**Tail-sitting VTOL flying wing drone for survey and inspection**

**Who needs it**
- An integrator fits the aircraft with its own sensor for one water company, which inspects a dam and its pipelines from a small yard with no runway.
- The drone stands on its tail, climbs vertically, cruises on its wing and lands on its tail again.

**Targets**
- 40 aircraft a year.
- Payload 1.5 kg, flight time 2 hours, cruise at 20 m/s.
- Take-off mass at most 20 kg, so that two people can lift it.
- Span at most 4.5 m. It comes apart without cutting or gluing into pieces of at most 2.5 m, for a van.
- Turns and gusts of 3 g.
- On a nearly empty battery it still has a tenth more thrust than weight for the landing.
- Touchdown at 1 m/s on hard ground.
- It stands unattended in a wind of 8 m/s.

**The sensor, which is given**
- 70 × 80 × 80 mm, four M4 screws on a 50 × 50 mm square.
- XT30 plug with two signal pins, up to 80 W at battery voltage.
- It looks down in cruise through an opening of 20 mm.

**Surroundings and safety**
- Outdoors, in sun, dust and light showers.
- One person can cut all drives by hand from outside, without tools.
- Switching on and charging need no opened hatch.

**Cost**
- A premium product. Flight time and repair in the field come before price.

**The maker**
- A small-series workshop for plastic and light-metal parts.
- It has no laminating moulds or curing oven.
- Its largest printed part is 340 × 340 × 380 mm.

The designer's answer:

## What the flight asks for

I budget 13.5 kg empty, so 15 kg at take-off. Such budgets slip, so rotors and wing are sized for 17 kg, or 167 N.

- **Wing:** 2 × (0.935 × 0.538 + 0.915 × 0.466) = 1.86 m². At 20 m/s (245 Pa) the lift coefficient is 167 / (245 × 1.86) = 0.37, well clear of the stall.
- **Cruise power:** with a lift-to-drag ratio of 15 and 60% drive efficiency, 167 / 15 × 20 / 0.6 = 370 W.
- **Turn of 3 g:** 250 N on each half wing.
- **Wind on the ground:** 8 m/s broadside gives 39 Pa × 1.86 m² × 1.2 = 87 N, about 0.48 m above the feet: 42 N m.

## Layout: hover on four rotors, cruise on two

| Choice | Taken | Alternative | Why it loses |
|---|---|---|---|
| Rotors | Two at the wing seams, one on the nose, one on a pylon | Two wing rotors only | 84 N on each 390 mm disc needs about 5.1 kW, against 3.2 kW |
| Feet | Two fins and two folding legs | Legs fixed open | About 4 N of drag, a third of the 11 N in cruise |
| Wing joints | At 935 mm from the centre | One on the centreline | It would carry 222 N m instead of 52 |
| Skins | 0.4 mm ASA with 3 mm foam and glass cloth | 1.5 mm ASA | 1.6 kg/m² instead of 0.6 |

Nothing tilts. The wing pair steers in one plane, nose and pylon in the other; their axes are 468 mm apart in height. The nose carries 47 N and the pylon 22, because the heavy pod hangs below the wing. The wing pair turns against the other two, and the torques cancel: 2 × 1.15 = 1.55 + 0.75 N m.

## Drives

Hover values are estimates, to be tested.

| Drive | Needs | Rated / peak |
|---|---|---|
| Wing rotor | 1.15 N m | 1.3 / 1.75 |
| Nose rotor | 1.55 N m | 1.8 / 2.5 |
| Pylon rotor | 0.75 N m | 1.35 / 1.9 |
| Elevon | 1.5 N m | 2 / 3.2 |
| Leg | 0.35 N m | 0.7 / 1.2 |

The elevon figure is full throw at 20 m/s: 245 Pa × 0.135 m² × 0.174 m × 0.26. The leg figure is 0.1 kg centred 0.36 m from its hinge.

All rotors are driven directly, and the motors' ball bearings take the thrust. The wing motors are wound for 320 rpm/V, so that a spent pack still turns them at about 9,300 rpm.

## Propellers that get out of the way

Nose and pylon carry four folding blades each. Spin opens them to about 82 degrees from the shaft, 6 short of their stops on a 7075 yoke, and air folds them. At 4,600 rpm a blade pulls 0.032 kg × 0.131 m × (482 rad/s)² = about 975 N on a 4 mm ground shoulder screw. Ball plungers hold the blades spread, and those of the pylon also shut. The nose blades fold onto the pod, where clear polyurethane tape protects the paint.

## A wing that comes apart

The outer panel's 33.8 mm carbon spar slides 196 mm into the centre spar's 34 mm bore. At the seam it stands alone: 52 N m on 745 mm³ gives 70 MPa. The rear one of two pins sets its angle, and one M4 screw from below crosses the front pin's groove and locks it. On the centreline a bent aluminium tube joins the spars and sets the dihedral: 222 N m on 1,490 mm³ gives 149 MPa.

Each elevon hangs at three places on one 4 mm carbon rod in spherical bearings. Servos, rods and horns lie inside the wing. The inner rod draws out once outer panel and fin are off, the outer one once the tip is off.

## Standing and landing

The fin feet are 1.93 m apart, the leg feet 0.35 m, and the two pairs 1.23 m. Tipping over the fins has the shortest lever, about 0.52 m: 13.5 kg × 9.81 × 0.52 = 69 N m, against 42.

A leg foot bears 35 N at rest. I size for about four times that, 138 N at 607 mm from the hinge: 84 N m. A polyurethane stop 22 mm from the pin takes it with 3,800 N, so the servo carries none. The carbon leg spar is doubled for 240 mm. Where the doubler ends, 52 N m on 124 mm³ gives 420 MPa. A fin foot is sized for 100 N, which is 38 N m at its root.

## Who makes what, at 40 a year

| Pieces | Material | Process, and what it asks |
|---|---|---|
| Skins of wing, elevons, pod, pylon, fins, legs | ASA | Vacuum forming: each shell is split so that it leaves its mould |
| Joint ribs, frames, servo bays, nacelles, tips, fairings | PA12 | Powder printing: long pieces lie aslant in the chamber |
| Ribs, rear spars, trays | Plywood | Laser cutting: flat, with slots that set stations and angles |
| Pushrods, controller covers | 6061, 5052 | Laser cutting; the rods' eyes are reamed |
| Bulkheads, sleeves, pins, backplates | 6061 | Turning |
| Dihedral brace | 6061 | One bend in drawn tube |
| Yokes, leg forks, knuckles | 7075 | Milling |
| Spars, struts, hinge rods | Carbon fibre | Bought to length |

The shells of wing, elevons and fins are the moulds for their own foam, which is laid in cold, so no laminating mould is needed. Highly loaded bolts in nylon clamp aluminium sleeves, since nylon creeps under preload.

## Power, leads and sensors

Motors, controllers, servos, propellers, battery and avionics are bought. The 43.2 V, 1,080 Wh pack lies forward in the pod to balance the wing. A red shunt plug in a well on the tail's port side cuts motors, servos and payload when pulled. The master switch and charge socket sit beside it.

Leads run up from the pod, along the wing behind the spar, and through blind-mate plugs at the seams. The compass is on the port tip rib, far from the motor currents. Two hoses join the pitot probe to its sensor.

## Assembly and service

1. Slot ribs into rear spars, push the main spars through and bond.
2. Line the skins, bond the lower ones, hang the elevons, close with the upper ones.
3. Screw on nacelles and fins; slide on the outer panels; screw on the tips.
4. Build the pod round its trays, bolt it and the pylon to the wing.
5. Load the battery, close the hatch, fit the propellers and, last, the arming plug.

Elevon servos come out through covers underneath. Motors come out with their bulkheads.

## Verdict on each target

- **Volume, 40 a year:** not shown. No process needs a hard mould, but the hours of printing, forming and bonding have to be worked out. **Cost:** not costed; due before release. **Repair in the field:** to be tried. Panels, tips, motors and elevon servos unscrew, but the starboard leg's bolts lie behind the tail frame's keel, where a key must reach them from the hatch.
- **Payload of 1.5 kg, its room, screws and plug:** met. The bay is 119 mm high, and the 3 A fuse gives 99 W even at 33 V.
- **View down:** open. It suits a lens that sits 25 mm to port of the middle of its screws and sees no wider than about 36 degrees, since the window lies 37 mm under the tray's upper face; the integrator has yet to confirm both. The tray's 24 mm hole lies 25 mm off centre to clear the keel, and the hatch, which would blind the sensor if it were blank, has a 24 mm window in line with it. The keel's strip leaves no room for a rim inside, so a clear nylon pane of 0.5 mm is stuck on from outside. It passes visible light and near infrared; a thermal camera needs another pane.
- **2 hours:** narrowly missed on paper, and to be tested. At 17.9 kg hover takes about 3.5 kW and cruise 390 W. Cells of 4.2 Ah would last 1.7 hours with the sensor's 80 W, so the pack has cells of 5 Ah: after two minutes of hover, (43.2 × 25 − 117) / 476 = 2.0 hours with the sensor and 6 W of avionics, without reserve and on a guessed cruise power. That leaves 11 Wh, but a pack that still rests at 39.6 V for the landing holds more. So cruise must take less power, or the pack needs more cells. The cruise power and the cells' mass have to be checked, and also that each cell gives 140 / 5 = 28 A for seconds at no more than 19 mΩ, on which the thrust on a spent pack rests.
- **Cruise at 20 m/s:** to be tested.
- **20 kg:** met so far, but over my budget. The pieces add up to an estimated 15.5 kg, and about 17.9 kg with wiring and payload. Stronger fins and any more cells must fit into the 2.1 kg left.
- **Span:** met, 4.0 m. **Van:** met; the centre panel is 2.26 m over its propellers.
- **3 g:** to be tested. The upper skins are the tightest: load at 17.9 kg and hot sun give an estimated 0.32% strain, and they buckle at 0.35%; if a trial panel fails, its foam must be thicker. At 20 m/s such a turn also needs a lift coefficient of 3 × 0.37 × 17.9 / 17 = 1.2, close to the stall, so flight tests must set its lowest speed.
- **Thrust on a spent pack:** to be tested; an estimated 1.28 times 17 kg, or 1.22 times 17.9 kg.
- **Touchdown:** not met on paper, and to be tested. The fins are the weak spot, sized for about twice their load at rest; the legs have 138 / 37 = 3.7, and at 4 their spars see about 450 MPa, which the tubes' supplier has to confirm. Fin spars, roots and the joint ribs that hold them must bear four times, 4 × (167 − 2 × 35) / 2 × 17.9 / 17 = 204 N a foot, which adds mass.
- **Wind of 8 m/s:** to be tested. Steady wind does not tip it, but untied, gusts of 8 × √(69 / 42) = 10 m/s do. So a 5 mm cord runs through the holes in both leg forks, which are bolted to the tail frame, and down to a 10 kg weight on the ground; on the leg feet it would fold the legs. It pulls 0.64 m from the fin feet and adds 98 × 0.64 = 63 N m, so that tipping takes 8 × √(132 / 42) = 14 m/s. A fin foot then bears up to (176 + 98) / 2 = 137 N, which needs the stronger fins. The aircraft still slides if its feet grip with less than 87 / 132 = 0.66, until the cord slants and the weight holds it. Both together need a grip of 87 / (132 + 98) = 0.38, and of 0.85 in gusts of 12 m/s; a trial must show how far it slides, and whether 10 kg are enough. Cord and weight are to come in the box. One end of the cord is fast to the weight; the other is knotted there through the bow of the pulled arming plug, so that nobody arms the drives before untying the cord.
- **Showers and dust:** to be tested. The pod is vented for cooling, not sealed, so the bare power board needs a protective lacquer. **Sun:** painted ASA stands its ultraviolet; its heat counts under 3 g.
- **Switching on, charging:** met from outside. **Cutting the drives:** missed while the rotors run, since the hand comes within about 0.2 m of the pylon's blades. The well must move to the pod's starboard side, midway between nose and pylon rotors and about 0.5 m from each, with its leads rerouted. A trial with still rotors must show that head and shoulders keep clear too, since the nose blades turn at chest height.

Also open: the wing controllers see an estimated 59 A of their 60 on a full pack, so the autopilot must cap their current, or they need a higher rating. The tape under the nose blades wears and must be renewed.

The model that follows still lacks the stronger fins with their joint ribs, the moved well, the energy for 2 hours, the lacquer, and the cord with its weight. All hold up its release.

design.py (build123d, millimetres) builds the pieces and their assembly, and ends with product, the parts list, where each made piece names the folder of its shop programs. Its other words: bodies: what moves as one, the first standing still; joins: how the copies of a body hold; joints: a tree, each at 0 in the pose drawn; stops: copies that meet at the end of a range; loops: pins that close a linkage; cables: drawn only; order: each copy with the way it comes from, and how far; show: about six seconds of the product at work; yearly: how many are made in a year; spec: the ratings, loads, sizes and flows of such a product; drives: what moves each axis; tools: tool points with their payload; balances: it walks, flies, swims or balances. Part 1 of 4:

FILE: design.py
"""Tail-sitting VTOL flying wing, in cruise: legs closed, nose and pylon blades folded.

Aircraft frame: origin on the centre leading edge, x to port, y aft, z up. Wing pieces are drawn in the
frame of the port half wing, whose z = 0 is the chord plane.
"""
import math
from bisect import bisect
from functools import cache

from build123d import *


# ---------------------------------------------------------------- wing
ALTITUDE = 367.1  # of the leading edge over the keel of the pod
DIHEDRAL, INCIDENCE = 1.5, 2
SEAM, TIP_SEAM, SEAM_GAP = 935, 1850, 0.6
CHORD, TIP_LE, TIP_TE = 538, 40, 407
THICKNESS, CAMBER, CAMBER_END = 0.12, 0.3, 0.66  # share of the chord; slope of the camber line at the nose; share of the chord where the camber ends
# The wing's upper panels buckle at about 0.35 % of strain; 3 g give 0.17 %, and 25 K of sun 0.14 %. A landing shears them with 1 N/mm of the 5 that they bear
SKIN, LINER, THIN_LINER, CLOTH, BOND = 0.4, 3, 2, 0.3, 0.08
LINER_NOSE, RIB_NOSE = 20, 22  # the foam begins where its radius passes 90, at 1.7 % of strain; glass tape, laid wet, laps the seam ahead of it
TAPE, FIN_NOSE, PYLON_LAP = 0.15, 14, 8  # that tape; where the foam begins in a fin; how far the pylon's port cloth laps both seams
RIM, ROOT_GAP = 0.08, 0.15  # half the bond line between two shells, and between the port and starboard skins
BED = SKIN + BOND  # depth of all that is bonded under a skin
LINED = BED + LINER + BOND  # and under a liner
GLUE_PLAY, SLOT_PLAY, LEAD_IN = 0.3, 0.15, 0.6  # of a tube or disc in sintered nylon, and of anything in laser-cut plywood
SPAR_Y, SPAR_Z = 143, 12
CENTRE_SPAR, OUTER_SPAR = (36, 34), (33.8, 32)  # telescoping carbon tubes, outside and bore
CENTRE_SPAN, OUTER_SPAN = (6, 931), (735, 1842)
BRACE_LEG, BRACE_RADIUS, BRACE_TUBE = 100, 200, (33.7, 2)
PLY = 3
HARD_RIB_X, HARD_RIB, JOINT_RIB_X, JOINT_RIB = 38, (16, 3), (878, 931), (1.5, 1, 2.5)  # flange and web; inboard web, flanges and outboard web
CROSS_WALLS = (2.5, 1.5)  # in the joint rib, behind the fin's front and rear screws
END_RIB_X, CENTRE_RIBS = 98.5, (381, 771)
ROOT_RIB_X, BAY_RIB_X, OUTER_RIBS, TIP_RIB_X = 948.5, 985.5, (1081, 1310, 1545), 1778.5
HINGE_RIBS = {"inner": 580, "outer": OUTER_RIBS[1]}  # their tenons run on to an elevon's middle hinge
TENON, END_TENON = 16, 10  # the rear spar's mortises set the ribs' stations and angles
LOCK_Y, LOCK_Z, LOCK_X, LOCK_D, LOCK_LEAD, LOCK_SPAN = 178, 8, 917, 10, 1, (906, 988)
LOCK_SHANK, LOCK_GROOVE, LOCK_SCREW, LOCK_SEAT = 8, (6, 4.6), 20, -7  # the groove's diameter and width; length of the screw, and z of its head
DOWEL_Y = 455  # of the rear pin
CONNECTOR_Y, CONNECTOR_Z, CONNECTOR_SIZE = 272, 4, (30, 12)
PITOT_X, PITOT_Y, PITOT_HOLE, PITOT = 480, 188, 10.2, (4, 90, 55)  # under the port wing, between the rotors' washes; tube, its length and its mast
SLOTS_X, SLOT_Y, SLOT = (157, 410, 552, 798), 27, (41, 4.6)
HARNESS_Y, HARNESS_HOLE = 208, (50, 64)  # between the hard ribs, which dam the water that enters by the slots
POD_BOLTS_Y, PYLON_SCREWS_Y = (99.5, 260), (78, 380)
# Bolts clamp sleeves, not nylon: diameter and thickness of the flange, and the length under it
SLEEVE_D, SLEEVE_BORE, SLEEVE_SEAT, SLEEVE_EDGE = 7.98, 5.3, 8.02, 0.3
BOLT_SLEEVE, FORK_SLEEVE = (12, 1.5, 10), (18, 2, 12)

# ---------------------------------------------------------------- elevons
THROW, END_GAP, SHROUD, WEB_AHEAD, ROD_WAY, ARM_WAY = 25, 2, 7, 32, 6, 9
ELEVONS = {  # first and last x, y of the hinge at the first, its sweep, length of the rod
    "inner": (102, 876, 364, 0, 86),
    "outer": (989, 1775, 358, 3.5, 150),
}
HORN_X = {"inner": 20, "outer": 39}  # from the elevon's root, so that each servo arm lies over its cover
HORN, ROD_T, ROD_W, ROD_BELLY, EYE = 12, 3, 6, 10, 3.03  # the linkage lies inside the wing
LINK_SCREW, LINK_PITCH = dict(d=3, shoulder=6, thread=2.5, tip=5, head=5, head_height=2), 0.45
FORK = ROD_T / 2 + 0.2  # half the slot for a rod
ELEVON_RIBS = {"inner": (HINGE_RIBS["inner"] + 7.5, 345), "outer": (HINGE_RIBS["outer"] + 7.5, 1545)}  # the first bears the middle hinge
HINGE_ROD, HINGE_BORE, HINGE_ARM = (4, 891), 4.05, 18
BEARING, BALL = (12, 3), (8, 5)  # spherical plain bearing, diameters and widths: the ring lies square in its rib, and the ball follows the rod
END_PLAY = (0.35, 1.9)  # at the root and at the far end, where an elevon grows 1.1 in 25 K of warming
SERVO = dict(case=(40, 20, 38), shaft=10, ears=54, holes=48, rows=(-5, 5), arm=HORN, head=-1, pilot=2.3)  # standard size, four holes on 48 x 10
LEG_SERVO = dict(case=(30, 10, 28), shaft=7, ears=42, holes=37, rows=(0,), arm=16, head=1, pilot=2.3)
CASE_X, EARS_X, EARS_T, POST = 7, 15, 2.5, 7  # from the plane of the rod
SCREWED_FROM = {"inner": 1, "outer": -1}  # outboard, through the long cover; inboard, through the root of the panel
CRADLE_Z, CROSS_BAR = -11, (166, 174)  # lower edge of a servo's cradle, and y of the bar that carries the outer one
BAYS = {  # x and y of the cover screws
    "inner": ((111, 238, 365), (260, 315)),
    "controller": ((787, 865), (222, 308)),
    "outer": ((1015, 1064), (36, 145, 255)),
}
COAMING = {"inner": -6, "controller": -13.5, "outer": -6}  # z of its top
COVER, COVER_EDGE, COVER_PLAY, LEDGE, BOSS_SEAT = 1.2, 7, 0.3, 2.5, 2.6
HEAT_PLATE = 1.2  # the wing controller's cover is its heat sink: 28 W warm it 45 K in the rotor's wash
COVER_RIBS_X, COVER_RIBS_Y, COVER_RIB = (1033, 1040, 1047, 1054), (36, 250), (3.5, 4.6)  # inside the long outer cover; width and depth
CONTROLLER, NOSE_CONTROLLER_Y, PYLON_CONTROLLER_Y = (30, 62, 13), -434, 243
SINK, SINK_FINS, SINK_SCREWS = (54, 60, 1.6), (9, 4.6, 0.8, 16), 48  # the nose controller's heat sink: its base; count, pitch, thickness and height of its fins
DUCT, DUCT_WALL = 58, 1.5  # between the shelves of the nose frame, which lead the air along it

# ---------------------------------------------------------------- tips
TIP_ROWS = [  # x and z of the chord, its lean, y of the leading and the trailing edge
    (1850.3, 0, 0, 40, 407), (1898, -9, 19, 50, 407), (1941, -41, 47, 90, 410), (1968, -92, 73, 150, 417),
    (1980, -158, 88, 220, 425), (1976, -226, 98, 293, 432), (1958, -288, 108, 396, 440)]
TIP_WALL, TONGUE_X, TIP_SCREWS_X, SKIN_HOLE = 0.9, 1818, 1832, 3.4
TIP_SCREWS = [(-1, 55), (-1, 144), (-1, 233), (-1, 321), (1, 80), (1, 172), (1, 260), (1, 340)]  # side and y
RECEIVER_SIZE, RECEIVER_AT = (32, 32, 10), (97, 4.5)  # on the starboard tip rib, looking 45 degrees off the zenith both in hover and in cruise

# ---------------------------------------------------------------- fairings
# Rows of an egg-shaped section: y and z of its blunt end, y and z of its fine end, half width, taper.
POD_ROWS = [
    (-498, -316, -498, -244, 36, 0), (-409, -341, -409, -186, 59, 0.05), (-307, -360, -307, -143, 81, 0.1),
    (-204, -367, -204, -114, 94, 0.14), (-112, -363, -112, -85, 99, 0.2), (-31, -350, -31, -36, 100, 0.27),
    (41, -334, 41, 28, 99, 0.32), (133, -314, 133, 68, 92, 0.32), (235, -293, 235, 72, 78, 0.3),
    (332, -275, 332, 70, 58, 0.3), (420, -257, 420, 55, 42, 0.3), (500, -237, 500, -5, 26, 0.28),
    (550, -223, 550, -120, 14, 0.2), (585, -212, 585, -190, 5, 0)]
POD_NOSE, POD_TAIL, TAIL_END, NOSE_Z = -498, 332, 585, -280
POD_WALL = 1.0
FRAMES_Y = (-399, -234.5, -65, *POD_BOLTS_Y)
FRAME_W, FRAME_WEB, FRAME_DEPTH = 13, 2.5, 13
SEAM_LAP, LONGERON, SPINE_END = (24, 1.8), (2, 10), -14  # a T along the keel, and along the spine up to the wing, on which shell and cover lap
KEEL_PLAY = 1  # at a longeron's slots and rear end, for the scatter of its sintered length
COVER_SCREWS = [(y, 50) for y in FRAMES_Y] + list(zip(FRAMES_Y, (100, 112, 122, 98, 100)))  # y and angle from the keel
COVER_HOLE, COVER_HEAD = 5, 8  # the screws float 1 each way under their washer heads
KEY_HOLE = 7  # plugged holes in the bonded shell, for the screws of nose motor and leg servo
BATTERY_Z, TRAY_Z, TRAY_T, DECK_Z, DECK_W = -290, -262, 4, -140, 88  # upper faces
BATTERY, STRAPS_Y = (140, 152, 106), (-188, -108)  # two layers of 6 x 5 cells
BATTERY_Y = FRAMES_Y[2] - FRAME_W / 2 - 0.1 - BATTERY[1] / 2  # against its rear stop: the centre of mass lies at a fifth of the chord
PAYLOAD_Y, PAYLOAD_W, PAYLOAD_PITCH, SIGHT = 180, 88, 50, (25, 24)  # x and diameter of the sight hole, which looks past the keel, and of the window under it in the cover
PANE = (36, 0.5)  # diameter and thickness; it lies on the outside, since the keel's strip leaves no room for a rim within
OUTLET, OUTLET_AT = (18, 9), (30, 82)  # the payload's socket, in the deck
KEEL, KEEL_FLANGE, CROSS_BEAM = (3, 7), (26, 5), (31, 20, -266, -213)  # of the tail frame: the web and its foot; the beam's half width, depth, and z from and to
STRUT, STRUT_FOOT, STRUT_ENDS, SADDLE = (12, 10), (56, -165), (20, 16), (16, 16)  # x and z of its aim in the tail frame; how far its ends stop short; a saddle's diameter and length
PEG, PEGS_X = (4, 4.25), 32  # the frames stand by pegs in the laser-cut holes of deck and battery tray
PLUG, PLUG_FLANGE, PLUG_SCREWS, PLUG_TIGHT = (36, 15), (54, 2.5), 45, 0.03  # QS8
WELL, WELL_FLOOR = (62, 52, 28), 2.5  # the arming plug lies sunk in it, with room for a finger through its bow
MASTER, MASTER_AT = (6.35, 13, 12), (18, 17)  # the master switch's bush and body, and its place in the well
CHARGE, CHARGE_FLANGE, CHARGE_SCREWS, CHARGE_AT = (16, 8.5), (32, 2.5), 25, (0, -18)  # XT60 panel socket
BOARD, BOARD_Y, BOARD_HOLES, BOARD_CORNER, BOARD_LIFT = (84, 100, 1.6), 165, (74, 90), 3, 5
BOARD_PLUGS = {  # x and y of the two poles, plus first
    "battery": ((12, -40), (26, -40)), "arming": ((33, -12), (33, 2)), "regulator": ((-1, 22), (-6, 22)), "payload": ((27.5, 43), (22.5, 43)), "charge": ((36.5, -30), (31.5, -30)),
    "port": ((12.2, 40), (5, 40)), "starboard": ((-12.2, 40), (-5, 40)), "nose": ((9.6, 8), (2.4, 8)), "pylon": ((-21, 26), (-28.2, 26))}
BOARD_SIGNALS, BOARD_SWITCH, RAIL_SOCKET = ((-11.5, -44), (-25, -44)), (-9, -13), (12, 24)  # the two 5 V outputs; the last on the autopilot, for its servo rail
PYLON_ROWS = [
    (36, 2, 486, -40, 34, 0.55), (92, 85, 487, 12, 31, 0.55), (179, 143, 492, 54, 29, 0.55), (277, 194, 515, 94, 31, 0.45),
    (369, 234, 538, 125, 34, 0.3), (460, 241, 551, 145, 35, 0.1), (558, 220.5, 558, 155.5, 32.5, 0)]
PYLON_Z, PYLON_WALL, FLANGE_T, PYLON_BLEND = 188, 0.9, 3, 10
PYLON_LIFT = FLANGE_T + PYLON_BLEND  # of the shells' edge over the wing
FLANGE = [(0, 40), (40, 60), (60, 125), (58, 250), (49, 380), (27, 465), (0, 495)]
NACELLE_ROWS = [(8, 0, 140, 0, 33, 0.5), (12, -38, 122, -48, 32, 0.45), (2, -66, 108, -102, 34, 0.35),
                (-14, -79, 46, -138, 35, 0.15), (-39, -80, -37, -146, 33, 0)]
NACELLE_Z, NACELLE_MOUTH = -114, -42
NACELLE_LEAD, NACELLE_VENT = (-19, 72), 10
NACELLE_SCREWS, FIN_SCREWS, TONGUE_T = ((48, 10), (100, 12)), ((322, 10), (322, -10), (410, 0)), 8  # y and z
FIN_ROWS = [(240, -14, 523, -14, 15, 0.7), (318, 50, 556, 50, 13, 0.7), (400, 138, 601, 138, 11.5, 0.7), (482, 227, 646, 227, 10.5, 0.7),
            (562, 315, 688, 308, 9.5, 0.65), (622, 386, 710, 356, 9, 0.55), (668, 417, 716, 386, 9.5, 0.3), (718, 420, 718, 400, 10, 0)]
FIN_CANT, FIN_BAND, FOOT_D, FOOT_L, STUB, FOOT_SOCKET = 5.5, 5, 20, 20, (14, 13), 27
FIN_SPAR, FIN_SPAR_AT, FIN_SPAR_SWEEP, FIN_SPAR_L, SPIGOT = (12, 10), (365.5, 27), 39, 470, 14
FIN_SOCKET, GUSSET, FIN_HEAD = (18.6, 75), 8, 5.1  # the socket's diameter and depth; the head begins so many rows up
HEAD_HOLE = (699, 383, 24)  # y, z and diameter; it lightens the head

# ---------------------------------------------------------------- legs
LEG_PIVOT, LEG_SKEW, LEG_RISE, LEG_SWING = (19, 358, -235), 15, 2.6, 60  # the hinge itself
LEG_START, LEG_END = 36, 700
LEG_ROOT, LEG_TIP, LEG_WALL = (16.5, 22), (9.6, 9.6), 0.5  # half width and half height
LEG_SPAR, LEG_DOUBLER, DOUBLER_L, LEG_SOCKET, LEG_PIN = (14, 12), (11.9, 10), 240, (17, 44), (8, 18)  # the socket's side and depth
LEG_ROD_SLOPE, KNUCKLE_R, KNUCKLE_W, HORN_R, COLLAR_L = 20, 7, 12, 4.2, 12
LEG_BORES = LEG_PIN[0] + 0.08, LEG_PIN[0] - 0.03  # reamed: the knuckle runs on its hard anodising, which takes 0.025 of this, and the fork is pressed on
BUFFER, BUFFER_FROM = (KNUCKLE_W, 16, 4), 14  # the stop, so far along the leg from its pin
FORK_SLOT, FORK_BACK, FORK_CORNER, FORK_EYE = KNUCKLE_W + 0.4, 13, 3, 9  # the slot, and how far it reaches behind the pin
FORK_BASE, FORK_BOLTS, FORK_HOLE = (-25, 16), (11, -12), (-20.5, -1, 7)  # from the pin: z from and to, z of the bolts, and y, z and diameter of the hole for the tie-down cord
FINDER, FINDER_Z = (28, 16, 10), -261
LEG_LEAD, FINDER_LEAD = (29, 286), (-8, -259)  # where their leads pass the tail frame

# ---------------------------------------------------------------- rotors, along z from the motor's base
MOTOR_D, MOTOR_L, SHAFT_D, MOTOR_PCD, DRIVE_PINS = 58, 28, 8, 30, 16
BULKHEAD_D, BULKHEAD_T, BULKHEAD_L, BULKHEAD_RIM, BULKHEAD_BORE, BULKHEAD_EDGE = 60.4, 3, 8, 4, 14, 0.4
RIM_SCREW_Z, RIM_SEAT, PYLON_RIM_SEAT = -5, 32.7, 31.8  # four radial screws hold a bulkhead, their heads at this radius
LEAD_R, LEAD_HOLE = 20, 12  # the motors' feet are open over these holes
HUB_BORE, DRIVE_HOLE, PIVOT_HOLE, YOKE_BOSS = 8.05, 3.1, 4.03, 24
BACKPLATE = (26, 4, 1.5, 53.8)  # boss, thickness of the disc, height and diameter of the spinner's seat
BACKPLATE_HOLES = (8, 19.5, 11)  # they lighten it: count, radius and diameter
MOTOR_FOOT, BELL_Z = 5, 5.6
NOSE_BELL, NOSE_STATOR, NOSE_FOOT = [(70, BELL_Z), (67, 20), (54, MOTOR_L)], (62, 14), 40  # diameters along the bell
WING_RECESS, NOSE_RECESS, PYLON_RECESS = 13, 2, 0  # the pod's cooling air enters between its mouth and the bell
HUB_Z, HUB_T, SHAFT_END = 37, 10, 61
PROP_D, PROP_PITCH, SPINNER_D, SPINNER_TIP = 390, 203, 57, 95
CONE_D, CONE_L, CONE_LAND, CONE_TIP, CONE_FLANK = 38, 30, 4, 7.8, 110
PIVOT_SCREW = dict(d=4, shoulder=16, thread=3, tip=6, head=7, head_height=3)  # 975 N of a blade at 4600 rpm bend its ground shoulder with 270 MPa
PIVOT_R, ARM_W, ARM_END, ROOT_W, ROOT_R, ROOT_PLAY = 29, 16, 34, 8, 5.3, 0.3
PLUNGER, PLUNGER_HOLE, DIMPLE = (4, 11), 4.1, (2.4, 0.8)
BLADE_L, BLADE_CRANK, BLADE_PITCH = 266, 22, 254
BLADE_OPEN, BLADE_RUNS, BLADE_SHUT = 88, 82, -2  # from the shaft's direction: the stop, where spin and thrust set the blade, the other stop
NOSE_BLADES = [(45, 12.9), (135, 7.2), (225, 7), (315, 15.1)]  # round the shaft, and where each lies on the pod
RUB_TAPE, RUB_TAPE_Y = 0.15, (-393, -268)  # all round the pod, where a blade can touch it
PYLON_BLADES = [(50 + 90 * k, BLADE_SHUT) for k in range(4)]

# Long sintered pieces are drawn as they lie in the 340 x 340 x 380 chamber.
FLANGE_NEST, TIP_NEST, JOINT_NEST = Rot(40, -85, 90), Rot(86, -2, -1), Rot(48, 0, 0)

AIR = Pos(0, 0, ALTITUDE)
WING = Rot(0, -DIHEDRAL, 0) * Rot(-INCIDENCE, 0, 0)
ALONG_X, FORWARD, AFT = Rot(0, 90, 0), Rot(90, 0, 0), Rot(-90, 0, 0)  # turn z to +x, -y and +y
FLIP = Rot(0, 180, 0)
LOW = (Align.CENTER, Align.CENTER, Align.MIN)


# ================================================================ curves and bodies
def sin(degrees):
    return math.sin(math.radians(degrees))


def cos(degrees):
    return math.cos(math.radians(degrees))


def steps(a, b, count):
    return [a + (b - a) * k / count for k in range(count + 1)]


def faired(rows, knots=None):
    """A batten (natural cubic spline) through the rows: gives the row at any place between them."""
    t = knots or list(range(len(rows)))
    h = [b - a for a, b in zip(t, t[1:])]
    columns = []
    for v in zip(*rows):
        lower, right = [0.0], [0.0]
        for i in range(1, len(t) - 1):
            pivot = 2 * (h[i - 1] + h[i]) - h[i - 1] * lower[-1]
            right.append((6 * ((v[i + 1] - v[i]) / h[i] - (v[i] - v[i - 1]) / h[i - 1]) - h[i - 1] * right[-1]) / pivot)
            lower.append(h[i] / pivot)
        bend = [0.0] * len(t)
        for i in range(len(t) - 2, 0, -1):
            bend[i] = right[i] - lower[i] * bend[i + 1]
        columns.append((v, bend))

    def row(s):
        i = min(max(bisect(t, s) - 1, 0), len(h) - 1)
        b = (s - t[i]) / h[i]
        a = 1 - b
        return [a * v[i] + b * v[i + 1] + ((a**3 - a) * m[i] + (b**3 - b) * m[i + 1]) * h[i] ** 2 / 6 for v, m in columns]
    return row


def outline(*runs):
    """A closed wire: a spline through each run of points (a run may be one point), and straight lines between the runs."""
    runs = [[Vector(p) for p in run] for run in runs]
    edges = []
    for run, following in zip(runs, runs[1:] + runs[:1]):
        if len(run) > 1:
            edges.append(Edge.make_spline(run, parameters=list(range(len(run)))))
        if (run[-1] - following[0]).length > 1e-6:
            edges.append(Edge.make_line(run[-1], following[0]))
    return Wire(edges)


def loop(points):
    """A closed wire through the points, in two halves."""
    half = len(points) // 2
    return outline(points[:half + 1], points[half:] + points[:1])


def lofted(section, a, b, pitch=60):
    """A smooth solid through section(s) at even steps from a to b."""
    return Solid.make_loft([section(s) for s in steps(a, b, max(3, round(abs(b - a) / pitch)))])


def at_x(x, points):
    return [(x, y, z) for y, z in points]


def plan(x):
    """y of the wing's leading and trailing edge."""
    t = max(0, (x - SEAM) / (TIP_SEAM - SEAM))
    return TIP_LE * (0.3 * t + 0.7 * t * t), CHORD + (TIP_TE - CHORD) * (0.6 * t + 0.4 * t * t)


def foil(chord, s, side):
    """A point of the wing section at s squared of the chord: camber in front, a symmetric wedge behind."""
    u = s * s
    camber = CAMBER * u * max(0, 1 - u / CAMBER_END) ** 2
    half = 5 * THICKNESS * (0.2969 * s - 0.126 * u - 0.3516 * u**2 + 0.2843 * u**3 - 0.1036 * u**4)
    return chord * u, chord * (camber + side * half) + side * (SKIN + RIM) * u


def under_face(edges, s, side, depth):
    """The point (y, z) that lies depth under the upper (side 1) or lower (-1) face, at s squared of the chord."""
    le, te = edges
    (y, z), (ya, za), (yb, zb) = (foil(te - le, s + e, side) for e in (0, -1e-5, 1e-5))
    run = math.hypot(yb - ya, zb - za)
    return le + y + side * depth * (zb - za) / run, z - side * depth * (yb - ya) / run


def chord_root(edges, y):
    return math.sqrt(min(max((y - edges[0]) / (edges[1] - edges[0]), 0), 1))


def contour(edges, side, depth=0.0, y0=-1e3, y1=1e3, count=22):
    """Points of one face between y0 and y1, depth under it."""
    return [under_face(edges, s, side, depth) for s in steps(chord_root(edges, y0), chord_root(edges, y1), count)]


def height(x, y, side, depth=0.0):
    return contour(plan(x), side, depth, y, y, 1)[0][1]


def on_skin(x, y, side):
    """A place on the wing's face, with z square to it and pointing out."""
    (_, z), (yi, zi) = (contour(plan(x), side, d, y, y, 1)[0] for d in (0, 1))
    return Location(Plane((x, y, z), x_dir=(1, 0, 0), z_dir=(0, y - yi, z - zi)))


def wing_body(x0, x1, depth, y0=-1e3, y1=1e3, station=None):
    """The room inside the wing, depth under its faces; with a station, that section all along."""
    def section(x):
        upper, lower = (at_x(x, contour(plan(station or x), side, depth, y0, y1)) for side in (1, -1))
        return outline(upper, lower[::-1])
    return lofted(section, x0, x1)


def behind_face(side, depth, x0, x1, y0, y1, station=None):
    """All that lies more than depth behind one face of the wing."""
    def section(x):
        face = at_x(x, contour(plan(station or x), side, depth, y0, y1))
        return outline(face, [(x, face[-1][1], -side * 70)], [(x, face[0][1], -side * 70)])
    return lofted(section, x0, x1)


def centre_face(side, depth, half_width, y0, y1):
    """The same for both half wings at once, in the aircraft frame, with the crease of the dihedral rounded."""
    face = [(Rot(-INCIDENCE, 0, 0) * Pos(0, y, z)).position for y, z in contour(plan(0), side, depth, y0, y1)]

    def section(x):
        rise = (math.hypot(x, 12) - 12 * (side < 0)) * math.tan(math.radians(DIHEDRAL))
        run = [(x, p.Y, p.Z + rise) for p in face]
        return outline(run, [(x, run[-1][1], -side * 110)], [(x, run[0][1], -side * 110)])
    return lofted(section, -half_width, half_width, 14)


def skin_section(x, side):
    outside, inside = (contour(plan(x), side, d) for d in (0, SKIN))
    for run in (outside, inside):
        run[0] = (run[0][0], side * RIM)
    inside[-1] = (outside[-1][0], outside[-1][1] - side * SKIN)
    return at_x(x, outside), at_x(x, inside)


def egg(row, angle):
    y0, z0, y1, z1, half_width, taper = row
    crest = 2 * taper / (1 + math.sqrt(1 + 8 * taper**2))
    u = (1 - cos(angle)) / 2
    x = half_width * sin(angle) * (1 + taper * cos(angle)) / (math.sqrt(1 - crest**2) * (1 + taper * crest))
    return Vector(x, y0 + (y1 - y0) * u, z0 + (z1 - z0) * u)


def shrunk(row, wall, blunt=1.0, fine=1.0):
    """The section inside a wall; its ends draw back by blunt and fine walls."""
    y0, z0, y1, z1, half_width, taper = row
    dy, dz = (wall * v / math.hypot(y1 - y0, z1 - z0) for v in (y1 - y0, z1 - z0))
    return y0 + blunt * dy, z0 + blunt * dz, y1 - fine * dy, z1 - fine * dz, half_width - wall, taper


def egg_wire(row):
    return loop([egg(row, a) for a in range(0, 360, 15)])


def fairing(rows, wall=0.0, ends=(2.5, 5), last=None):
    """The solid through the rows, or with a wall the room inside it."""
    row = faired(rows)
    return lofted(lambda s: egg_wire(shrunk(row(s), wall, *ends)), -0.05 * bool(wall), last or len(rows) - 1, 0.25)


def shell_point(row, wall, s, angle, out):
    """A point on the inner face of a formed fairing."""
    spot = lambda s, angle: egg(shrunk(row(s), wall), angle)
    square = (spot(s, 180) - spot(s, 0)).cross(Vector(1, 0, 0)).normalized()
    normal = (spot(s, angle + 0.01) - spot(s, angle - 0.01)).cross(spot(s + 0.001, angle) - spot(s - 0.001, angle)).normalized()
    flat = normal - square * normal.dot(square)
    return spot(s, angle) + flat * (out / flat.length**2)


def shell_run(rows, wall, s, out=0.0):
    """Half a section of it."""
    row = faired(rows)
    return [shell_point(row, wall, s, angle, out) for angle in range(0, 181, 15)]


def rimmed(run):
    return [Vector(max(p.X, RIM), p.Y, p.Z) for p in run]


def half_shell(rows, wall):
    return lofted(lambda s: outline(rimmed(shell_run(rows, wall, s, wall)), rimmed(shell_run(rows, wall, s))[::-1]), 0, len(rows) - 1, 0.25)


def shell_body(rows, wall, out, first, last):
    def section(s):
        run = shell_run(rows, wall, s, out)
        return loop(run + [Vector(-p.X, p.Y, p.Z) for p in run[-2:0:-1]])
    return lofted(section, first, last, 0.25)


pod_row = faired(POD_ROWS, [row[0] for row in POD_ROWS])


def pod_normal(y, angle):
    along = egg(pod_row(y + 0.1), angle) - egg(pod_row(y - 0.1), angle)
    around = egg(pod_row(y), angle + 0.01) - egg(pod_row(y), angle - 0.01)
    return along.cross(around).normalized()


def pod_point(y, angle, depth=0.0):
    n = pod_normal(y, angle)
    flat = Vector(n.X, 0, n.Z)
    return egg(pod_row(y), angle) - flat * (depth / flat.length**2)


def pod_body(y0, y1, depth):
    return lofted(lambda y: loop([pod_point(y, a, depth) for a in range(0, 360, 10)]), y0, y1, 16)


def pod_half(y, depth):
    return rimmed([pod_point(y, a, depth) for a in range(0, 181, 10)])


tip_row = faired(TIP_ROWS)


def tip_points(s, points):
    """Points (y, height over the chord) of a section of the tip, in the wing frame."""
    x, z, lean = tip_row(s)[:3]
    return [Vector(x + h * sin(lean), y, z + h * cos(lean)) for y, h in points]


def hinge_y(name, x):
    first, _, y, sweep, _ = ELEVONS[name]
    return y - (x - first) * math.tan(math.radians(sweep))


def elevon_runs(name, x, depth):
    """The round nose and the flank of an elevon's upper half."""
    y, te = hinge_y(name, x), plan(x)[1]
    slope = math.degrees(math.atan((height(x, y - 1, 1) - height(x, y + 1, 1)) / 2))
    radius = height(x, y, 1) * cos(slope)
    flank = contour(plan(x), 1, depth, y + radius * sin(slope), te - depth, 8)
    nose = [(y - (radius - depth) * cos(a), max((radius - depth) * sin(a), RIM)) for a in steps(0, 90 + slope, 8)]
    return at_x(x, nose[:-1] + flank[:1]), at_x(x, flank)


def web_y(name, x):
    """y of the middle of the rear spar."""
    return hinge_y(name, x) - WEB_AHEAD / cos(ELEVONS[name][3])


def elevon_round(name, x, depth, short):
    """Lower flank, nose and upper flank, depth under an elevon's faces; they end short of the trailing edge."""
    nose, _ = elevon_runs(name, x, depth)
    upper = at_x(x, contour(plan(x), 1, depth, elevon_runs(name, x, 0)[0][-1][1], plan(x)[1] - short, 8))
    under = lambda run: [(x, y, -z) for _, y, z in run]
    front = [(x, nose[0][1], 0), *nose[1:-1], upper[0]]
    return under(upper[::-1]), under(front[:0:-1]) + front, upper


def elevon_body(name, x0, x1):
    """The room between an elevon's skins."""
    return lofted(lambda x: outline(*elevon_round(name, x, BED, 14)), x0, x1)


def leg_half(y, depth):
    t = (y - LEG_START) / (LEG_END - LEG_START)
    w, h = (a + (b - a) * t - depth for a, b in zip(LEG_ROOT, LEG_TIP))
    return [Vector(max(w * sin(a), RIM), y, -h * cos(a)) for a in range(0, 181, 15)]


def leg_body(y0, y1, depth):
    def section(y):
        half = leg_half(y, depth)
        w, h = half[6].X, half[-1].Z
        return loop([(w * sin(a), y, -h * cos(a)) for a in range(0, 360, 15)])
    return lofted(section, y0, y1)


def aerofoil(chord, thick, pitch):
    """Points (across, forward) of a blade's section about its thickest place; the leading edge is at - across."""
    points = []
    for a in range(0, 360, 30):
        u = chord * (cos(a) / 2 - 0.08)
        v = thick / 2 * sin(a) * (1 + 0.45 * cos(a)) + 0.035 * chord * (sin(a) ** 2 - 0.5)
        points.append((v * sin(pitch) - u * cos(pitch), u * sin(pitch) + v * cos(pitch)))
    return points


# ================================================================ plain features
def block(x, y, z, place=Location()):
    """A box between the given limits."""
    return place * Solid.make_box(x[1] - x[0], y[1] - y[0], z[1] - z[0], Plane((x[0], y[0], z[0])))


def rod(d, z0, z1, place=Location()):
    return place * Solid.make_cylinder(d / 2, z1 - z0, Plane((0, 0, z0)))


def sunk(d, head, depth, place):
    """A 90 degree countersink and its hole."""
    corners = [(0, -depth), (d / 2, -depth), (d / 2, (d - head) / 2), (head / 2 + 0.04, 0.04), (head / 2 + 0.04, 3), (0, 3)]
    return place * Solid.revolve(Face(Wire.make_polygon([(r, 0, z) for r, z in corners])), 360, Axis.Z)


def bore(d, z0, z1, place=Location()):
    """A hole from z0 to its mouth at z1, which has a lead-in."""
    way, r = math.copysign(1, z1 - z0), d / 2
    corners = [(0, z0), (r, z0), (r, z1 - way * LEAD_IN), (r + LEAD_IN + 0.1, z1 + way * 0.1), (0, z1 + way * 0.1)]
    return place * Solid.revolve(Face(Wire.make_polygon([(u, 0, z) for u, z in corners])), 360, Axis.Z)


def window(x, y, radius, z=(-80, 80)):
    """An upright prism with round corners."""
    face = Face(Wire.make_polygon([(x[0], y[0], z[0]), (x[1], y[0], z[0]), (x[1], y[1], z[0]), (x[0], y[1], z[0])]))
    return Solid.extrude(face.fillet_2d(radius, face.vertices()), (0, 0, z[1] - z[0]))


def cut(*tools):
    add(list(tools), mode=Mode.SUBTRACT)


def keep(tool):
    add(tool, mode=Mode.INTERSECT)


def mirrored(piece):
    with BuildPart() as other:
        add(piece.mirror(Plane.YZ))
    return other.part


def nested(piece, nest):
    with BuildPart() as lying:
        add(nest * piece)
    return lying.part


def opposite(place):
    """The mirror image of a place in the aircraft's centre plane."""
    plane, flip = Plane(place), lambda v: Vector(-v.X, v.Y, v.Z)
    return Location(Plane(flip(plane.origin), x_dir=-flip(plane.x_dir), z_dir=flip(plane.z_dir)))


def both(places):
    """Port copies, then starboard ones."""
    return [*places, *map(opposite, places)]


# ================================================================ places
def hinge(name):
    """On an elevon's hinge line in the plane of its rod, x along the hinge."""
    first, _, y, sweep, _ = ELEVONS[name]
    return Pos(first, y, 0) * Rot(0, 0, -sweep) * Pos(HORN_X[name], 0, 0)


def servo_place(name):
    return hinge(name) * Pos(0, -ELEVONS[name][4], 0)


def pivots(name):
    """The two ends of an elevon's hinge, z pointing away from the elevon."""
    first, last, _, sweep, _ = ELEVONS[name]
    return [Pos(x, hinge_y(name, x), 0) * Rot(0, 0, -sweep) * Rot(0, way, 0) for x, way in ((first, -90), (last, 90))]


def on_hinge(name, x):
    """On an elevon's hinge line at the station x, z pointing outboard along it."""
    return Pos(x, hinge_y(name, x), 0) * Rot(0, 0, -ELEVONS[name][3]) * ALONG_X


def ear_screws(servo, side=1):
    """The screws through a servo's ears, from the side of the case (1) or of the arm (-1)."""
    middle = servo["case"][0] / 2 - servo["shaft"]
    return [Pos(EARS_X + EARS_T * (side > 0), middle + way * servo["holes"] / 2, z) * Rot(0, 90 * side, 0) for way in (-1, 1) for z in servo["rows"]]


def link_screw(side):
    """The screw through a rod's eye, its head on that side of the fork; the shoulder seats on the far cheek."""
    return Rot(0, 90 * side, 0) * Pos(0, 0, LINK_SCREW["shoulder"] - FORK)


def link_holes(place, far, pitch=0.0):
    """Its reamed hole, the room for its head, and its thread, which ends so far beyond the rod. Nylon is sintered a pitch smaller, for the tap."""
    seat = -LINK_SCREW["shoulder"]
    return [rod(EYE, seat + 0.1, 0, place), rod(LINK_SCREW["head"] + 0.6, -0.3, 50, place), rod(LINK_SCREW["thread"] - pitch, seat + FORK - far, seat + 0.1, place)]


def bay_limits(name, more=0.0):
    return [(v[0] - COVER_EDGE - more, v[-1] + COVER_EDGE + more) for v in BAYS[name]]


def bay_middle(name):
    return sum(bay_limits(name)[0]) / 2


def flat_cover():
    """The middle of the controller's flat cover, which is flush with the skin at its screws; z points out."""
    front, rear = (Vector(bay_middle("controller"), y, height(0, y, -1)) for y in BAYS["controller"][1])
    return Location(Plane((front + rear) / 2, x_dir=(1, 0, 0), z_dir=(rear - front).cross(Vector(1, 0, 0))))


def bay_screws(name):
    xs, ys = BAYS[name]
    if name == "controller":
        return [flat_cover() * Pos(x - sum(xs) / 2, sum(ys) / 2 - y, 0) for x in xs for y in ys]
    return [on_skin(x, y, -1) for x in xs for y in ys]


def tongue_sleeves(spots):
    return [Pos(SEAM + TONGUE_T / 2, y, z) * ALONG_X for y, z in spots]


def on_pod(y, angle):
    normal = pod_normal(y, angle)
    return Location(Plane(pod_point(y, angle), x_dir=Vector(0, 1, 0) - normal * normal.Y, z_dir=normal))


def in_line(screw):
    """The place on the pod's port side that a screw's head faces."""
    start, y = screw.position, screw.position.Y
    axis = Plane(screw).z_dir
    return on_pod(y, min(steps(0, 180, 900), key=lambda angle: (pod_point(y, angle) - start).get_angle(axis)))


def rim_screws(seat):
    return [Rot(0, 0, 45 + 90 * k) * Pos(seat, 0, RIM_SCREW_Z) * ALONG_X for k in range(4)]


def on_tip(s, y):
    """A place on the inner face of the drooped tip, z pointing out of it."""
    spot = lambda s, y: tip_points(s, contour(tip_row(s)[3:], -1, 0, y, y, 1))[0]
    normal = (spot(s, y + 1) - spot(s, y - 1)).cross(spot(s + 0.01, y) - spot(s - 0.01, y)).normalized()
    return Location(Plane(spot(s, y), x_dir=(spot(s, y + 1) - spot(s, y - 1)).normalized(), z_dir=normal))


tip_screws = [on_skin(TIP_SCREWS_X, y, side) for side, y in TIP_SCREWS]
pod_pads = [Pos(HARD_RIB_X, y, height(0, y, -1) - 3) for y in POD_BOLTS_Y]  # where wing and pod bear on each other
pod_sleeves = [pad * Pos(0, 0, BOLT_SLEEVE[2]) for pad in pod_pads]
pylon_screws = [on_skin(HARD_RIB_X, y, 1) * Pos(0, 0, FLANGE_T - 0.1) for y in PYLON_SCREWS_Y]
PYLON_SEAT = 0.2 - FLANGE_T  # the bosses under the flange, from the screws' heads
lock_screw = Pos(LOCK_X, LOCK_Y + LOCK_GROOVE[0] / 2 + 2.2, LOCK_SEAT) * FLIP  # its head seats on the insert, and its shank crosses the groove beside the pin's neck
hinge_rods = {"inner": on_hinge("inner", HARD_RIB_X + HARD_RIB[1] / 2 + 0.2), "outer": on_hinge("outer", ROOT_RIB_X + PLY / 2 + 0.2)}  # their inboard ends
pitot_place = on_skin(PITOT_X, PITOT_Y, -1)
fairing_screws = [on_tip(s, y) * Pos(0, 0, 3) for s, y in ((3.45, 228), (4.6, 338), (4.4, 390))]
antenna_place = on_tip(3.9, 300) * Pos(0, 0, 2)
RECEIVER = Pos(TIP_RIB_X + PLY / 2 + 2 + RECEIVER_SIZE[0] / 2, *RECEIVER_AT) * Rot(45, 0, 0)  # as seen to port
LEG_HINGE = Pos(LEG_PIVOT) * Rot(0, -LEG_SKEW, 0)
LEG = LEG_HINGE * Rot(LEG_RISE, 0, 0)
LEG_ROD = LEG_HINGE * Rot(-LEG_ROD_SLOPE, 0, 0)  # y along the rod
LEG_FORK = LEG * Rot(-LEG_SWING, 0, 0)  # y along the open leg
LEG_CRANK = Rot(LEG_SWING / 2, 0, 0)  # horn and servo arm stand square to the rod at half the swing
LEG_DRIVE = LEG_ROD * Pos(0, -ELEVONS["inner"][4], 0)
NACELLE_AXIS = Pos(0, NACELLE_MOUTH, NACELLE_Z) * Rot(INCIDENCE, 0, 0) * Pos(0, 4 + WING_RECESS, 0) * FORWARD
WING_ROTOR = WING * Pos(SEAM, 0, 0) * NACELLE_AXIS
NOSE_ROTOR = Pos(0, POD_NOSE + NOSE_RECESS, NOSE_Z) * FORWARD
PYLON_ROTOR = Pos(0, PYLON_ROWS[-1][0] - PYLON_RECESS, PYLON_Z) * AFT
NOSE_SINK = Pos(DUCT_WALL / 2, NOSE_CONTROLLER_Y, NOSE_Z) * ALONG_X  # its fins stand to starboard, and the controller to port
sink_screws = [Pos(way * SINK_SCREWS / 2, 0, SINK[2]) for way in (-1, 1)]
CANT = Rot(0, FIN_CANT, 0)
FIN = Pos(SEAM, 0, 0) * CANT
FIN_FOOT = Pos(0, FIN_ROWS[-1][0], (FIN_ROWS[-1][1] + FIN_ROWS[-1][3]) / 2) * AFT
FIN_SPAR_FOOT = Pos(0, *FIN_SPAR_AT) * Rot(-FIN_SPAR_SWEEP, 0, 0)
ARMING = on_pod(376, 82) * Pos(0, 0, -WELL[2])  # on the port side of the tail
BATTERY_SOCKET = Pos(16, FRAMES_Y[2] - FRAME_WEB / 2, -112) * FORWARD  # in the middle frame, over the battery
MASTER_SWITCH, CHARGE_SOCKET = ARMING * Pos(MASTER_AT), ARMING * Pos(CHARGE_AT)
QS8, XT60 = (PLUG, PLUG_FLANGE, PLUG_SCREWS), (CHARGE, CHARGE_FLANGE, CHARGE_SCREWS)
flange_screws = lambda kind: [Pos(way * kind[2] / 2, 0, kind[1][1]) for way in (-1, 1)]
leg_crank_pin = LEG_DRIVE * LEG_CRANK * Pos(0, 0, LEG_SERVO["arm"])
fork_seats = [LEG_HINGE * Pos(0, POD_TAIL - LEG_PIVOT[1], z) * FORWARD for z in FORK_BOLTS]
fork_sleeves = [(seat * Pos(0, 0, sizes[2]), sizes) for seat, sizes in zip(fork_seats, (FORK_SLEEVE, BOLT_SLEEVE))]  # the upper bolt pulls 2700 N in a landing
strut_head, strut_foot = (WING * pod_pads[0]).position, Vector(STRUT_FOOT[0], POD_BOLTS_Y[1], STRUT_FOOT[1])
STRUT_L = round((strut_foot - strut_head).length) - sum(STRUT_ENDS)
strut_place = Location(Plane(strut_head, x_dir=Vector(1, 0, 0).cross(strut_foot - strut_head), z_dir=strut_foot - strut_head)) * Pos(0, 0, STRUT_ENDS[0])  # its upper end, y outboard
key_holes = [in_line(screw) for screw in (*[NOSE_ROTOR * s for s in rim_screws(RIM_SEAT)[::3]], *[LEG_DRIVE * s for s in ear_screws(LEG_SERVO)], leg_crank_pin * link_screw(1))]


def blade_place(rotor, around, lift=0.0):
    """On a folding blade's pivot: x along the pin, y aft along the folded blade, z outward."""
    centre = (rotor * Pos(0, 0, HUB_Z + HUB_T / 2)).position
    return Pos(centre) * Rot(0, around, 0) * Pos(0, 0, PIVOT_R) * Rot(lift, 0, 0)


# ================================================================ wing skins
def elevon_notch(name):
    first, last = ELEVONS[name][0] - END_GAP, ELEVONS[name][1] + END_GAP
    corners = [(x, hinge_y(name, x) - SHROUD, -60) for x in (first, last)] + [(last, 600, -60), (first, 600, -60)]
    face = Face(Wire.make_polygon(corners))
    return Solid.extrude(face.fillet_2d(2.2, face.vertices()), (0, 0, 120))


def tongue_notch(spots):
    return window((SEAM - 5, SEAM + 5), (spots[0][0] - 17, spots[-1][0] + 17), 2.2)


def skin_sheet(side, x0, x1):
    def section(x):
        outside, inside = skin_section(x, side)
        return outline(outside, inside[::-1])
    return lofted(section, x0, x1)


def opening(x, y, size, radius):
    return window((x - size[0] / 2, x + size[0] / 2), (y - size[1] / 2, y + size[1] / 2), radius)


def centre_openings(side):
    shared = [elevon_notch("inner"), opening(0, HARNESS_Y, HARNESS_HOLE, 10), *[rod(15, -80, 80, pad) for pad in pod_pads]]
    if side > 0:
        return [*shared, tongue_notch(FIN_SCREWS), *[rod(13, -80, 80, Pos(screw.position)) for screw in pylon_screws]]
    return [*shared, tongue_notch(NACELLE_SCREWS), *[window(*bay_limits(name, COVER_PLAY), 6) for name in ("inner", "controller")],
            *[opening(x, SLOT_Y, SLOT, 2.1) for x in SLOTS_X], rod(9, -80, 80, lock_screw), rod(14, -80, 80, Pos(SEAM + NACELLE_LEAD[0], NACELLE_LEAD[1], 0))]


def outer_openings(side):
    shared = [elevon_notch("outer"), tongue_notch(FIN_SCREWS if side > 0 else NACELLE_SCREWS)]
    return shared if side > 0 else [*shared, window(*bay_limits("outer", COVER_PLAY), 6)]


def nose_ways(name):
    """Places and widths of the ways into an elevon's nose, for its rod and for the arm of its middle hinge"""
    return [(hinge(name), ROD_WAY), (on_hinge(name, HINGE_RIBS[name]) * ALONG_X.inverse(), ARM_WAY)]


def nose_notches(name):
    return [place * window((-width / 2, width / 2), (-40, 1 - SHROUD), 2.2) for place, width in nose_ways(name)]


def with_pitot(sheet):
    with BuildPart() as drilled:
        add(sheet)
        cut(rod(PITOT_HOLE, -9, 2, pitot_place))
    return drilled.part


@cache
def centre_skin(side):
    """The two halves butt under the pylon and over the pod"""
    with BuildPart() as skin:
        add(skin_sheet(side, ROOT_GAP, SEAM - SEAM_GAP / 2))
        cut(*centre_openings(side))
        if side > 0:
            cut(block((-9, ROOT_GAP), (-9, 600), (-60, 60), WING.inverse()))
    return skin.part


def make_port_inner_wing_upper_skin():
    return centre_skin(1)


def make_port_inner_wing_lower_skin():
    return with_pitot(centre_skin(-1))


def make_starboard_inner_wing_upper_skin():
    return mirrored(centre_skin(1))


def make_starboard_inner_wing_lower_skin():
    return mirrored(centre_skin(-1))


@cache
def outer_skin(side):
    with BuildPart() as skin:
        add(skin_sheet(side, SEAM + SEAM_GAP / 2, TIP_SEAM - SEAM_GAP / 2))
        cut(*outer_openings(side))
        cut(*[rod(SKIN_HOLE, -3, 3, place) for place, (face, _) in zip(tip_screws, TIP_SCREWS) if face == side])
    return skin.part


def make_port_outer_wing_upper_skin():
    return outer_skin(1)


def make_port_outer_wing_lower_skin():
    return outer_skin(-1)


def make_starboard_outer_wing_upper_skin():
    return mirrored(outer_skin(1))


def make_starboard_outer_wing_lower_skin():
    return mirrored(outer_skin(-1))


@cache
def elevon_skin(name):
    """The upper skin of the port elevon, which turned over is the lower skin of the starboard one."""
    def section(x):
        outside, inside = elevon_runs(name, x, 0), elevon_runs(name, x, SKIN)
        return outline(*outside, inside[1][::-1], inside[0][::-1])
    first, last = ELEVONS[name][:2]
    with BuildPart() as skin:
        add(lofted(section, first, last))
        cut(*nose_notches(name))
    return skin.part


def make_inner_elevon_skin_a():
    return elevon_skin("inner")


def make_inner_elevon_skin_b():
    return mirrored(elevon_skin("inner"))


def make_outer_elevon_skin_a():
    return elevon_skin("outer")

def make_outer_elevon_skin_b():
    return mirrored(elevon_skin("outer"))


# ================================================================ liners
# Between the ribs that are bonded to the bare skins
LINED_SPAN = {"inner": (HARD_RIB_X + HARD_RIB[0] / 2 + 0.3, JOINT_RIB_X[0] - 0.3), "outer": (ROOT_RIB_X + PLY / 2 + 0.3, TIP_RIB_X - PLY / 2 - 0.3)}
LINER_MIDDLE = sum(LINED_SPAN["inner"]) / 2


@cache
def wing_liner(name, side):
    """From the nose tape to the rear spar."""
    def section(x):
        edges = plan(x)
        outside, inside = (at_x(x, contour(edges, side, depth, edges[0] + LINER_NOSE, web_y(name, x) - PLY / 2 - 0.5)) for depth in (BED, BED + LINER))
        return outline(outside, inside[::-1])
    servo, controller = bay_limits(name, 4.2), bay_limits("controller", 4.2)
    with BuildPart() as liner:
        add(lofted(section, *LINED_SPAN[name]))
        if side < 0 and name == "outer":
            cut(window(*servo, 6))
        elif side < 0:
            cut(window(servo[0], (servo[1][0], CHORD), 6), window((controller[0][0], SEAM), (controller[1][0], CHORD), 6), *[opening(x, SLOT_Y, SLOT, 2.1) for x in SLOTS_X])
    return liner.part


@cache
def nose_tape(name):
    def section(x):
        edges = plan(x)
        end = chord_root(edges, edges[0] + LINER_NOSE - 0.3)
        outside, inside = ([(x, *under_face(edges, abs(s), 1 if s > 0 else -1, depth)) for s in steps(-end, end, 21)] for depth in (BED, BED + TAPE))
        return outline(outside, inside[::-1])
    with BuildPart() as tape:
        add(lofted(section, *LINED_SPAN[name]))
    return tape.part


def make_inner_nose_tape():
    return nested(nose_tape("inner"), Pos(-LINER_MIDDLE, 0, 0))


def make_port_outer_nose_tape():
    return nose_tape("outer")


def make_starboard_outer_nose_tape():
    return mirrored(nose_tape("outer"))


def make_inner_upper_liner():
    return nested(wing_liner("inner", 1), Pos(-LINER_MIDDLE, 0, 0))


def make_port_inner_lower_liner():
    return with_pitot(wing_liner("inner", -1))


def make_starboard_inner_lower_liner():
    return mirrored(wing_liner("inner", -1))


def make_port_outer_upper_liner():
    return wing_liner("outer", 1)


def make_port_outer_lower_liner():
    return wing_liner("outer", -1)


def make_starboard_outer_upper_liner():
    return mirrored(wing_liner("outer", 1))


def make_starboard_outer_lower_liner():
    return mirrored(wing_liner("outer", -1))


def elevon_ends(name):
    """x from and to of the horn rib, and of the end rib."""
    first, last = ELEVONS[name][:2]
    return (first, first + HORN_X[name] + 10), (last - 14, last)


def elevon_lining(name, section):
    horn, end = elevon_ends(name)
    return lofted(section, horn[1] + 0.15, end[0] - 0.15)


@cache
def elevon_liner(name):
    """The flat sheet under the flank of a skin A."""
    def section(x):
        outside, inside = (elevon_round(name, x, depth, 26)[2] for depth in (BED, BED + THIN_LINER))
        return outline(outside, inside[::-1])
    with BuildPart() as liner:
        add(elevon_lining(name, section))
    return liner.part


def elevon_tape(name):
    """Round the nose, where it laps the seam and closes the elevon against torsion."""
    def section(x):
        outside, inside = (elevon_round(name, x, depth, 26)[1][1:-1] for depth in (BED, BED + TAPE))
        return outline(outside, inside[::-1])
    with BuildPart() as tape:
        add(elevon_lining(name, section))
        cut(nose_notches(name)[1])
    return tape.part


ELEVON_MIDDLE = (elevon_ends("inner")[0][1] + elevon_ends("inner")[1][0]) / 2


def make_inner_elevon_liner():
    return nested(elevon_liner("inner"), Pos(-ELEVON_MIDDLE, 0, 0))


def make_outer_elevon_liner_a():
    return elevon_liner("outer")


def make_outer_elevon_liner_b():
    return mirrored(elevon_liner("outer"))


def make_inner_elevon_tape():
    return elevon_tape("inner")


def make_outer_elevon_tape():
    return elevon_tape("outer")


# ================================================================ wing frame
def panel(x):
    return "inner" if x < SEAM else "outer"


def slot_width(name):
    """Of a mortise where a rib and the rear spar cross."""
    return PLY * (1 + math.tan(math.radians(ELEVONS[name][3]))) + SLOT_PLAY


def tenon(x):
    return HINGE_ARM if x in HINGE_RIBS.values() else TENON


def bearing_hole(x):
    return hinge_y(panel(x), x), 0, BEARING[0] + 0.1


def rib(x, lined=True, mortise=None, windows=None, holes=(), connector=False):
    """A rib for the station x, about its own middle plane. It ends in a tenon in the rear spar, or has a mortise for that and runs on to the trailing edge."""
    name, narrow = panel(x), x + PLY / 2
    le, te = plan(narrow)
    web, depth = web_y(name, narrow) - PLY / 2 - BOND, LINED if lined else BED

    def run(side, depth, y0, y1):
        points = contour((le, te), side, depth, y0, y1)
        return [(web if y0 == web else points[0][0], points[0][1]), *points[1:-1], (y1, points[-1][1])]
    parts = [(LINED, le + RIB_NOSE, web)] + [(BED, web, te - 20)] * bool(mortise) if lined else [(BED, le, te - 20)]
    with BuildPart() as plate:
        with BuildSketch(Plane.YZ):
            add(Face(outline(*[run(1, *part) for part in parts], *[run(-1, *part)[::-1] for part in parts[::-1]])))
            with Locations((web_y(name, x), 0)):
                if mortise:
                    Rectangle(slot_width(name), mortise + SLOT_PLAY, mode=Mode.SUBTRACT)
                else:
                    with Locations((-1, 0)):
                        Rectangle(PLY + 2, tenon(x))
            if x == HINGE_RIBS[name]:
                SlotCenterPoint(((web + hinge_y(name, x)) / 2, 0), (hinge_y(name, x), 0), HINGE_ARM)
                holes = [bearing_hole(x)]
            for y0, y1 in windows or [(le + RIB_NOSE + 11, SPAR_Y - 28), (SPAR_Y + 36, min(web - 14, 316))]:
                top = min(height(narrow, y, 1) for y in (y0 + 6, y1 - 6)) - depth - 6
                bottom = max(height(narrow, y, -1) for y in (y0 + 6, y1 - 6)) + depth + 6
                with Locations(((y0 + y1) / 2, round((top + bottom) / 2))):
                    RectangleRounded(y1 - y0, int(top - bottom), min(8, int(top - bottom) // 2 - 1), mode=Mode.SUBTRACT)
            for y, z, d in [(SPAR_Y, SPAR_Z, (CENTRE_SPAR if name == "inner" else OUTER_SPAR)[0] + SLOT_PLAY), *holes]:
                with Locations((y, z)):
                    Circle(d / 2, mode=Mode.SUBTRACT)
            if connector:
                with Locations((CONNECTOR_Y, CONNECTOR_Z)):
                    RectangleRounded(CONNECTOR_SIZE[0] + SLOT_PLAY, CONNECTOR_SIZE[1] + SLOT_PLAY, 2, mode=Mode.SUBTRACT)
        extrude(amount=PLY / 2, both=True)
    return plate.part


PIN_HOLES = [(LOCK_Y, LOCK_Z, LOCK_SHANK + SLOT_PLAY), (DOWEL_Y, 0, LOCK_SHANK + SLOT_PLAY)]


def make_centre_rib():
    return rib(CENTRE_RIBS[0])


def make_centre_hinge_rib():
    return rib(HINGE_RIBS["inner"])


def make_centre_end_rib():
    return rib(END_RIB_X, mortise=TENON, windows=[(33, 115), (179, 300), (385, 433)], holes=[bearing_hole(END_RIB_X)])


def make_root_rib():
    return rib(ROOT_RIB_X, False, END_TENON, [(26, 115), (189, 250), (295, 320), (374, 425)], PIN_HOLES, True)


def make_bay_rib():
    return rib(BAY_RIB_X, True, TENON, [(33, 115), (188, 300), (380, 435)], [*PIN_HOLES, bearing_hole(BAY_RIB_X)])


def make_outer_rib_a():
    return rib(OUTER_RIBS[0])


def make_outer_rib_b():
    return rib(OUTER_RIBS[1])


def make_outer_rib_c():
    return rib(OUTER_RIBS[2])


def make_tip_rib():
    return rib(TIP_RIB_X, False, TENON, [(58, 82), (222, 266)], [bearing_hole(TIP_RIB_X)])


def rear_spar(name):
    """The web that closes the wing box ahead of an elevon, drawn about the hinge's place. Its root tenon runs through one rib into the next."""
    first, last, _, sweep, _ = ELEVONS[name]
    along = lambda x: (x - first + WEB_AHEAD * sin(sweep)) / cos(sweep) - HORN_X[name]
    play = BOND + PLY / 2 * math.tan(math.radians(sweep))
    root, tip = first - END_GAP + play, last + END_GAP - play
    anchor = (HARD_RIB_X if name == "inner" else ROOT_RIB_X) + PLY / 2
    ribs = sorted({HINGE_RIBS[name], *(CENTRE_RIBS if name == "inner" else OUTER_RIBS)})
    upper, lower = ([(along(x), height(x, web_y(name, x) + PLY / 2, side, BED + 0.02)) for x in steps(root, tip, 8)] for side in (1, -1))
    with BuildPart() as web:
        with BuildSketch(Plane.XZ):
            add(Face(outline(upper, lower[::-1])))
            for x0, x1, tall in ((anchor - PLY + play, root, END_TENON), (anchor + play, tip + PLY, TENON)):
                with Locations(((along(x0) + along(x1)) / 2, 0)):
                    Rectangle(along(x1) - along(x0), tall)
            for x in ribs:
                with Locations((along(x), 0)):
                    Rectangle(slot_width(name), tenon(x) + SLOT_PLAY, mode=Mode.SUBTRACT)
            with Locations((-2, HORN - 6)):  # deep enough to let the servo down on its rod
                RectangleRounded(14, 24, 2, mode=Mode.SUBTRACT)
            bays = [first + HORN_X[name] + 6, *ribs, tip]
            for x0, x1 in zip(bays, bays[1:]):
                ends = steps(x0, x1, int((x1 - x0) / 65)) if x1 - x0 > 65 else []
                for a, b in zip(ends, ends[1:]):
                    with Locations((along((a + b) / 2), 0)):
                        SlotOverall(round(b - a) - 20, int(2 * height(b, web_y(name, b), 1)) - 18, mode=Mode.SUBTRACT)
        extrude(amount=PLY / 2, both=True)
    return web.part


def make_inner_rear_spar():
    return rear_spar("inner")


def make_outer_rear_spar():
    return rear_spar("outer")


def across(y, z, radius, x):
    """A window through a web that lies between these x."""
    return ALONG_X * window((-z[1], -z[0]), y, radius, x)


def mortise(x, tall):
    """For a tenon of the inner rear spar, in sintered nylon."""
    y, half = web_y("inner", 0), (PLY + GLUE_PLAY) / 2
    return block(x, (y - half, y + half), (-(tall + GLUE_PLAY) / 2, (tall + GLUE_PLAY) / 2))
